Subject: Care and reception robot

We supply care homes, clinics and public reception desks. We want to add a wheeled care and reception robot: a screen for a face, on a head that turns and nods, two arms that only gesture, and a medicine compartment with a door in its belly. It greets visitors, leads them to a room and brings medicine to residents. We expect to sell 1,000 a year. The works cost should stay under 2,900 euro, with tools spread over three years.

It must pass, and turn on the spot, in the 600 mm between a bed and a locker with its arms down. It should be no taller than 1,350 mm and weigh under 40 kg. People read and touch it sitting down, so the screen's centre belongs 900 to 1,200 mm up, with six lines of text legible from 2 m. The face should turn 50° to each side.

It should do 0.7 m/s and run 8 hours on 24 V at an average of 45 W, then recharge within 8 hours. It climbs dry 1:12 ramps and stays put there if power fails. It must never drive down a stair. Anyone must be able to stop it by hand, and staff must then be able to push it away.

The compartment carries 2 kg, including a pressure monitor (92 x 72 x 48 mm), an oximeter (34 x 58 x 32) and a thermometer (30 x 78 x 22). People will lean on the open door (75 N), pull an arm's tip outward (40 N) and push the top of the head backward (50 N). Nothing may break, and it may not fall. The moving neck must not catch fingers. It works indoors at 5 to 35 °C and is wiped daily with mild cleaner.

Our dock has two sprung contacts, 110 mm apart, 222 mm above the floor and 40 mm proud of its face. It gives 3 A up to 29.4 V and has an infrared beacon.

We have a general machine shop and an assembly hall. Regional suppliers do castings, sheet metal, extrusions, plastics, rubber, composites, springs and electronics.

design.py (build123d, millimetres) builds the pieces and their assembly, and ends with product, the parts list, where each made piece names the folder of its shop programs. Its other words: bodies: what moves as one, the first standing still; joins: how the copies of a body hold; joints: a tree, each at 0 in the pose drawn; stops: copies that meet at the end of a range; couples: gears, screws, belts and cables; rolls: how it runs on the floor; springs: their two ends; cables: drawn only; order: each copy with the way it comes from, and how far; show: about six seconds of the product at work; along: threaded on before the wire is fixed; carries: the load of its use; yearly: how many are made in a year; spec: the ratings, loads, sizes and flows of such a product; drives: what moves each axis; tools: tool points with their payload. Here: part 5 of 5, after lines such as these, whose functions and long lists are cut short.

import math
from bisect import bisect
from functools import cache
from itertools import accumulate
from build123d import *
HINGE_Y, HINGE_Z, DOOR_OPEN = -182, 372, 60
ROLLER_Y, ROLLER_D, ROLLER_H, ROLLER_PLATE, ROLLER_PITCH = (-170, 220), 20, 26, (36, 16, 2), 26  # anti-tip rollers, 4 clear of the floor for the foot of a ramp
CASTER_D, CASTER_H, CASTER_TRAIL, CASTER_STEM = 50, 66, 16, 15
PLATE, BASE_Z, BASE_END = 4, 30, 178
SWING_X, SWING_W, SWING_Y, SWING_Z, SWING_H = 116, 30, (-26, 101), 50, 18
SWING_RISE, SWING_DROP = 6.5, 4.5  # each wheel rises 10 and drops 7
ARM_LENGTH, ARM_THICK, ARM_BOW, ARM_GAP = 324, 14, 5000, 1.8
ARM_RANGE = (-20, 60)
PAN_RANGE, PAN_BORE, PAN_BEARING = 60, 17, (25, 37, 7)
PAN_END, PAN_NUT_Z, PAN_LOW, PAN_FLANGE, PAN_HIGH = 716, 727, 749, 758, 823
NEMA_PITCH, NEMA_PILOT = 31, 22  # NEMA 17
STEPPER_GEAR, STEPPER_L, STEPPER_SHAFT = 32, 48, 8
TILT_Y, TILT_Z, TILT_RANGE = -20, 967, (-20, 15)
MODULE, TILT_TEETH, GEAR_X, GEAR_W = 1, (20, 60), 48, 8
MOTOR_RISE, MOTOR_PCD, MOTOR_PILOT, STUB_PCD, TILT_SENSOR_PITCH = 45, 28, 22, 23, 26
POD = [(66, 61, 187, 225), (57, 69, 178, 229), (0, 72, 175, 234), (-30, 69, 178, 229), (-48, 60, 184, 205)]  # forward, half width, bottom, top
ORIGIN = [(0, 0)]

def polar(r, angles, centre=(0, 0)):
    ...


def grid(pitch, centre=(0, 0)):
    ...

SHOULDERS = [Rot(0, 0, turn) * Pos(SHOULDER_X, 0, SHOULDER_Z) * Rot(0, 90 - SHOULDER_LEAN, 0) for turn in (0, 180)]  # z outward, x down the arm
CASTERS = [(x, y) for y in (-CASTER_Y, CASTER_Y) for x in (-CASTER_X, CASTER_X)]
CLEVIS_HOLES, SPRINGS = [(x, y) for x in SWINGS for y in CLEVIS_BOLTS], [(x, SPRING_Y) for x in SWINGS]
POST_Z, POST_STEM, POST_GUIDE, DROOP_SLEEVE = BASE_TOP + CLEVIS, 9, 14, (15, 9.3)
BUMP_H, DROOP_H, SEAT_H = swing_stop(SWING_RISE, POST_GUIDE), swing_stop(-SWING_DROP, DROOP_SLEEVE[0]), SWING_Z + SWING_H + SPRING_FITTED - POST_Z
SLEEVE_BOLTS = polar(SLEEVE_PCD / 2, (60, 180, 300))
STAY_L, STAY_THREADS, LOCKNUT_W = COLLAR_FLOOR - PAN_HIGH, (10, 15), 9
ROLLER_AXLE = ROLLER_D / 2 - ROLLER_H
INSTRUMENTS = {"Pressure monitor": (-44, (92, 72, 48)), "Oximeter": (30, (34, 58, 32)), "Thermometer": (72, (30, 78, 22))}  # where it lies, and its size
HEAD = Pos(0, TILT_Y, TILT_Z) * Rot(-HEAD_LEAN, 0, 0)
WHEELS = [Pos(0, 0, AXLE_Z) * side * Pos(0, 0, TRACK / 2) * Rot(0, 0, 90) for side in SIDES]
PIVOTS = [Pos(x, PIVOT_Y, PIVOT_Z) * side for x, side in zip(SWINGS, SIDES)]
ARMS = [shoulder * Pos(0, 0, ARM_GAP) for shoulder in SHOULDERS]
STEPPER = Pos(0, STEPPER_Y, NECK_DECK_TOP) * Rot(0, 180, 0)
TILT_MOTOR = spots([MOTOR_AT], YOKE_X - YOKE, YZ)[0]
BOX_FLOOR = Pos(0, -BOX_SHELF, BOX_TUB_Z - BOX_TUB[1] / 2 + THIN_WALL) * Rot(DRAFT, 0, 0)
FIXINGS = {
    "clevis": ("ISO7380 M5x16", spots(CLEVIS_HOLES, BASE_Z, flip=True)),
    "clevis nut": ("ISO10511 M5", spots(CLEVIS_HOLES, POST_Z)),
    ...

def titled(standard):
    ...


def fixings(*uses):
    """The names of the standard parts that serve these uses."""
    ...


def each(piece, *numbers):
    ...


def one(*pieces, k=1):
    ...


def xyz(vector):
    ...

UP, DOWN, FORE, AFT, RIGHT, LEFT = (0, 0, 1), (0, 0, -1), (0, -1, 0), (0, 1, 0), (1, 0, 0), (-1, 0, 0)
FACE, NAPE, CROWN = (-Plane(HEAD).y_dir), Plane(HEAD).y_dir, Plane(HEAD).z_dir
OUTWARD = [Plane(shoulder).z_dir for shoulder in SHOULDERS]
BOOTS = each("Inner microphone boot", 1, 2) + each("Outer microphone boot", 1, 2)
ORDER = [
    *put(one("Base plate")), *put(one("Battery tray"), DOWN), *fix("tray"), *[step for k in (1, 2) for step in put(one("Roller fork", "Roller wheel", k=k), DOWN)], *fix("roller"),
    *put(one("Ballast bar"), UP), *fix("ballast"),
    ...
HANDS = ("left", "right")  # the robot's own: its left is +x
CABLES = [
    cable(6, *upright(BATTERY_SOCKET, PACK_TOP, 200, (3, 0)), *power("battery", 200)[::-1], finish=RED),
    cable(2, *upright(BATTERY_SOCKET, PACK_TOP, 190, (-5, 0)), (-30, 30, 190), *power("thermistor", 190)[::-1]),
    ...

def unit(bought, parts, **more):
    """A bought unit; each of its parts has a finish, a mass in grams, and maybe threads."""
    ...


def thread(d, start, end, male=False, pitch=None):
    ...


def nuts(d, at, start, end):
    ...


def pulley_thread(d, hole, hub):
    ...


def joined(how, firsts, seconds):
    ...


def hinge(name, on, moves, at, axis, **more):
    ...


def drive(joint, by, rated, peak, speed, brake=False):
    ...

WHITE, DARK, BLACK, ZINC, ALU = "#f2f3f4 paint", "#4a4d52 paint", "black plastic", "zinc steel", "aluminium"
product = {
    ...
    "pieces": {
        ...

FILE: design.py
        **unit("reed switch 6 mm with twin lead", {"Door switch": ("white plastic", 2)}),
        **unit("wrist blood pressure monitor, cordless", {"Pressure monitor": ("white plastic", 130)}, prop=True),
        **unit("finger pulse oximeter, cordless", {"Oximeter": ("#3a78c2 plastic", 50)}, prop=True),
        **unit("forehead thermometer, cordless", {"Thermometer": ("white plastic", 45)}, prop=True),
        **unit("bus servo 12 V 1 N m with 200:1 metal gears, position sensor and a clutch that slips at 2.5 N m",
               {"Shoulder servo": ("black paint", 110, *nuts(3, SLEEVE_BOLTS, 0, -10)), "Servo output": ("steel", 14)}),
        **unit("stepper motor NEMA 17 x 48, 24 V 1 A 0.45 N m, with planetary gearhead 5:1 and encoder",
               {"Pan stepper": ("black paint", 600, *nuts(3, grid((NEMA_PITCH, NEMA_PITCH)), 0, -8)), "Stepper shaft": ("steel", 17)}),
        **unit("DC motor with planetary gearhead 36 mm 12 V 6 W 51:1, 0.9 N m 60 rpm, with encoder",
               {"Tilt motor": ("steel", 350, *nuts(3, polar(MOTOR_PCD / 2, range(0, 360, 90)), 0, -7)), "Tilt motor shaft": ("steel", 15)}),
        **unit("hollow-shaft absolute encoder, bore 30, 5 V", {"Pan encoder": (BLACK, 25), "Pan encoder ring": ("steel", 15)}),
        **unit("on-axis magnetic absolute encoder 5 V", {"Tilt encoder": (BLACK, 12, *nuts(3, [(0, s * TILT_SENSOR_PITCH / 2) for s in (-1, 1)], 0, 7))}),
        **unit("encoder magnet 5 x 2, magnetised across", {"Tilt magnet": ("nickel", 0.3)}),
        **unit("timing pulley GT3 20 teeth, bore 8", {"Small pulley": (ALU, 10, pulley_thread(3, STEPPER_SHAFT, 17))}),
        **unit("timing pulley GT3 60 teeth, bore 25", {"Large pulley": (ALU, 72, pulley_thread(4, PAN_BEARING[0], 38))}),
        **unit("timing belt GT3 270 x 6", {"Pan belt": ("black rubber", 4)}, material="rubber"),
        **unit("self-locking nut KMK 5, M25x1.5", {"Pan locknut": ("steel", 30, thread(25, (0, 0, 0), (0, 0, LOCKNUT_W), pitch=1.5))}),
        **unit("slotted spring pin ISO 8752 8 x 28", {"Pan stop pin": ("blackened steel", 6.5)}),
        **unit("steel spacer sleeve 7 x 4.3 x 2", {"Yoke bush": (ZINC, 0.4)}),
        **unit("steel spacer sleeve 8 x 6.3 x 3", {"Collar bush": (ZINC, 0.5)}),
        **unit("flanged ball bearing F688ZZ", {"Tilt inner ring": ("steel", 1.5), "Tilt outer ring": ("steel", 3)}),
        **unit("steel hexagon spacer M6 x 35, male-female", {"Collar stay": (ZINC, 23, thread(6, (0, 0, 0), (0, 0, -STAY_THREADS[0]), True), *nuts(6, ORIGIN, STAY_L, STAY_L - STAY_THREADS[1]))}),
        **unit("slot nut M5 for slot 6", {"Slot nut": (ZINC, 2.5, thread(5, (0, 9.5, 0), (0, 4.8, 0)))}),
        **unit("circlip DIN 471 12", {"Circlip": ("blackened steel", 0.5)}, flexible=True),
        **unit("quarter-turn cable clip for slot 6", {"Cable clip": (BLACK, 2)}, material="PA6"),
        **unit("grommet 26 mm for 3 mm sheet", {"Deck grommet": ("black rubber", 2)}, material="rubber"),
        **unit("grommet 26 mm for 4 mm sheet", {"Neck grommet": ("black rubber", 2)}, material="rubber"),
        **{f"{joint} {part} ring": {"bought": f"BEARING {size}"} for joint, size in (("Pan", 6805), ("Shoulder", 6801)) for part in ("inner", "outer")},
        "Magnet": {"bought": "MAGNET 10x3"},
        "Main switch": {"bought": "SWITCH rocker"},
        "Charge jack": {"bought": "JACK 5.5x2.1"},
        **{titled(standard): {"bought": standard} for standard, _ in FIXINGS.values()},
    },
    "bodies": {
        "chassis": one("Base plate"),
        **{f"{hand} wheel": one("Hub wheel", k=k) for k, hand in enumerate(HANDS, 1)},
        **{f"{hand} swing": one("Swing arm", "Axle cap", "Hub axle", k=k) + each("Pivot bush", 2 * k - 1, 2 * k) + fixings(f"cap {k}") for k, hand in enumerate(HANDS, 1)},
        **{f"caster {k}": one("Caster fork", k=k) for k in range(1, 5)},
        **{f"caster wheel {k}": one("Caster wheel", k=k) for k in range(1, 5)},
        **{f"roller {k}": one("Roller wheel", k=k) for k in (1, 2)},
        "door": one("Door", "Hinge arm") + each("Magnet", 3, 4, 5) + fixings("door"),
        **{f"{hand} arm": one("Arm shell", "Arm cover", "Arm spine", "Shoulder hub", "Circlip", "Servo output", k=k) + each("Shoulder inner ring", 2 * k - 1, 2 * k) + fixings(f"hub {k}", f"arm {k}")
           for k, hand in enumerate(HANDS, 1)},
        "pan rotor": one("Stepper shaft", "Small pulley") + fixings("small pulley"),
        "neck": one("Pan shaft", "Pan spacer", "Pan stop pin", "Large pulley", "Pan locknut", "Pan encoder ring", "Neck cover", "Neck shield", "Yoke", "Tilt motor", "Tilt encoder")
        + each("Pan inner ring", 1, 2) + each("Tilt outer ring", 1, 2) + each("Yoke bush", 1, 2, 3, 4) + fixings("large pulley", "yoke", "shield", "tilt motor", "tilt encoder"),
        "tilt rotor": one("Tilt motor shaft", "Tilt pinion") + fixings("pinion"),
        "head": one("Head frame", "Tilt bracket", "Right tilt bracket", "Stop bar", "Tilt wheel", "Tilt magnet", "Head computer", "Camera", "Microphone board", "Display", "Display frame",
                    "Screen gasket", "Bezel", "Camera window", "Head back", "Front neck lip", "Rear neck lip")
        + [name for piece in ("Screen pad", "Stub axle", "Tilt inner ring", "Ear cap") for name in each(piece, 1, 2)] + BOOTS
        + fixings("stub", "stub nut", "stop bar", "gear", "stud", "stud nut", "computer stand", "camera stand", "microphone stand", "computer", "camera", "microphone", "ear", "bezel", "head back"),
    },
    "joins": [
        *joined("press", fixings("board stand", "deck nut", "unit nut"), "Deck-1"),
        *joined("press", fixings("neck nut"), "Neck deck-1"),
        *joined("press", fixings("stay nut"), "Hinge bracket-1"),
        *joined("press", fixings("waist nut 1", "waist nut 2"), each("Waist bracket", 1, 2)),
        *joined("press", fixings("stub nut"), "Right tilt bracket-1"),
        *joined("press", each("Pivot bush", 1, 2, 3, 4), each("Swing arm", 1, 1, 2, 2)),
        *joined("press", fixings("stud", "computer stand", "camera stand", "microphone stand"), "Head frame-1"),
        *joined("press", each("Pan outer ring", 1, 2), "Pan housing-1"),
        *joined("press", one("Pan stop pin"), "Pan shaft-1"),
        *joined("press", each("Tilt outer ring", 1, 2), "Yoke-1"),
        *joined("press", each("Shoulder outer ring", 1, 2, 3, 4), each("Shoulder sleeve", 1, 1, 2, 2)),
        *joined("press", each("Shoulder inner ring", 1, 2, 3, 4), each("Shoulder hub", 1, 1, 2, 2)),
        *joined("glue", one("Pan encoder ring", "Tilt magnet"), ["Pan shaft-1", "Stub axle-2"]),
        *joined("glue", each("Ultrasonic sensor", 1, 2, 3) + one("Door switch"), one("Front shell", "Front shell", "Rear shell", "Medicine box")),
        *joined("glue", BOOTS, "Microphone board-1"),
        *joined("clamp", each("Neck connector", 1, 2), each("Post", 4, 3)),
        *joined("clamp", each("Cable clip", *range(1, 9)), each("Post", 3, 3, 3, 3, 4, 4, 4, 4)),
        *joined("press", one("Main switch"), "Rear shell-1"),  # it snaps in with wings of its own
        *joined("glue", one("Upper window", "Lower window", "Camera window"), one("Front shell", "Front shell", "Bezel")),
        *joined("glue", one("Screen gasket", "Display frame", "Battery pad"), one("Bezel", "Screen gasket", "Battery")),
        *joined("glue", each("Screen pad", 1, 2), "Head frame-1"),
        *joined("glue", one("Front neck lip", "Rear neck lip"), one("Bezel", "Head back")),
        *joined("glue", each("Magnet", 1, 2, 3, 4, 5), one("Medicine box", "Medicine box", "Door", "Door", "Door")),
        *joined("rests", one(*INSTRUMENTS), "Medicine box-1"),
    ],
    "joints": [
        # a wheel rises over a sill and drops into a dip
        *[hinge(f"{hand} swing", "chassis", f"{hand} swing", place.position, LEFT, range=[-SWING_DROP, SWING_RISE]) for hand, place in zip(HANDS, PIVOTS)],
        *[hinge(f"{hand} wheel", f"{hand} swing", f"{hand} wheel", place.position, RIGHT) for hand, place in zip(HANDS, WHEELS)],
        *[hinge(f"caster {k}", "chassis", f"caster {k}", (x, y, CASTER_H), UP) for k, (x, y) in enumerate(CASTERS, 1)],
        *[hinge(f"caster wheel {k}", f"caster {k}", f"caster wheel {k}", (x, y + CASTER_TRAIL, CASTER_D / 2), RIGHT) for k, (x, y) in enumerate(CASTERS, 1)],
        *[hinge(f"roller {k}", "chassis", f"roller {k}", (0, y, BASE_Z + ROLLER_AXLE), RIGHT) for k, y in enumerate(ROLLER_Y, 1)],
        hinge("door", "chassis", "door", (0, HINGE_Y, HINGE_Z), RIGHT, range=[0, DOOR_OPEN], holds_by=[fixings("hinge friction")[0], "Hinge arm-1"]),
        *[hinge(f"{hand} shoulder", "chassis", f"{hand} arm", place.position, out * -math.copysign(1, out.X), range=list(ARM_RANGE)) for hand, place, out in zip(HANDS, SHOULDERS, OUTWARD)],
        hinge("pan", "chassis", "neck", (0, 0, PAN_HIGH), UP, range=[-PAN_RANGE, PAN_RANGE]),
        hinge("pan rotor", "chassis", "pan rotor", STEPPER.position, UP),
        hinge("tilt", "neck", "head", HEAD.position, RIGHT, range=list(TILT_RANGE)),
        hinge("tilt rotor", "neck", "tilt rotor", TILT_MOTOR.position, RIGHT),
    ],
    "stops": [
        {"joint": "door", "at": 0, "between": ["Door-1", "Medicine box-1"]},
        {"joint": "door", "at": DOOR_OPEN, "between": ["Hinge arm-1", "Hinge bracket-1"]},
        *[{"joint": f"{hand} swing", "at": at, "between": one("Swing arm", stop, k=k)} for k, hand in enumerate(HANDS, 1) for at, stop in ((-SWING_DROP, "Droop sleeve"), (SWING_RISE, "Spring post"))],
    ],
    "couples": [
        {"follows": "pan rotor", "drive": "pan", "between": ["Small pulley-1", "Large pulley-1"], "belt": "Pan belt-1"},
        {"follows": "tilt rotor", "drive": "tilt", "ratio": -TILT_TEETH[1] / TILT_TEETH[0], "between": ["Tilt pinion-1", "Tilt wheel-1"]},
    ],
    "springs": [{"copy": f"Wheel spring-{k}", "from": [f"{hand} swing", [*at, SWING_Z + SWING_H]], "to": ["chassis", [*at, POST_Z + SEAT_H]]} for k, (hand, at) in enumerate(zip(HANDS, SPRINGS), 1)],
    "rolls": {"along": list(FORE), "wheels": [[f"{hand} wheel", f"Hub wheel-{k}"] for k, hand in enumerate(HANDS, 1)] + [[f"caster wheel {k}", f"Caster wheel-{k}"] for k in range(1, 5)]},
    "drives": [
        *[drive(f"{hand} wheel", one("Hub axle", "Hub wheel", k=k), 3, 6, 660, brake=True) for k, hand in enumerate(HANDS, 1)],
        *[drive(f"{hand} shoulder", one("Shoulder servo", "Servo output", k=k), 1, 2, 60) for k, hand in enumerate(HANDS, 1)],
        drive("pan", one("Pan stepper", "Stepper shaft"), 2, 2.8, 60),
        drive("tilt", one("Tilt motor", "Tilt motor shaft"), 2.4, 5, 30),
    ],
    "tools": [{"on": "Medicine box-1", "at": xyz((BOX_FLOOR * Pos(0, 42, 0)).position), "payload_kg": 2}],
    "carries": [{"on": ["Medicine box-1"], "newtons": 20}],
    "cables": CABLES,
    "order": ORDER,
    "show": [
        {"move": {"roll": 400, "left shoulder": 25, "right shoulder": -15}, "seconds": 1.5},
        {"move": {"pan": 45, "left shoulder": 0, "right shoulder": 55}, "seconds": 1.2},
        {"move": {"pan": -30, "tilt": -15, "left shoulder": 55, "right shoulder": 0}, "seconds": 1.4},
        {"move": {"pan": 0, "tilt": 12, "left shoulder": 0, "door": DOOR_OPEN}, "seconds": 1.4},
        {"move": {"tilt": 0, "door": 0}, "seconds": 1},
    ],
    "spec": {
        "size": [480, 455, 1200], "grams": 37000, "volts": 24, "watts": 45, "run_hours": 8,
        "loads": [  # a hand that leans on the open door, pulls an arm outward, or presses the head against its stop
            {"joint": "door", "newtons": 75},
            {"on": "Arm shell-1", "newtons": 40, "way": xyz(OUTWARD[0]), "at": xyz((ARMS[0] * Pos(ARM_LENGTH - 10, 0, 0)).position)},
            {"on": "Bezel-1", "newtons": 50, "way": xyz(NAPE), "at": xyz((HEAD * Pos(0, -POD[0][0], POD[0][3])).position)},
        ],
    },
}
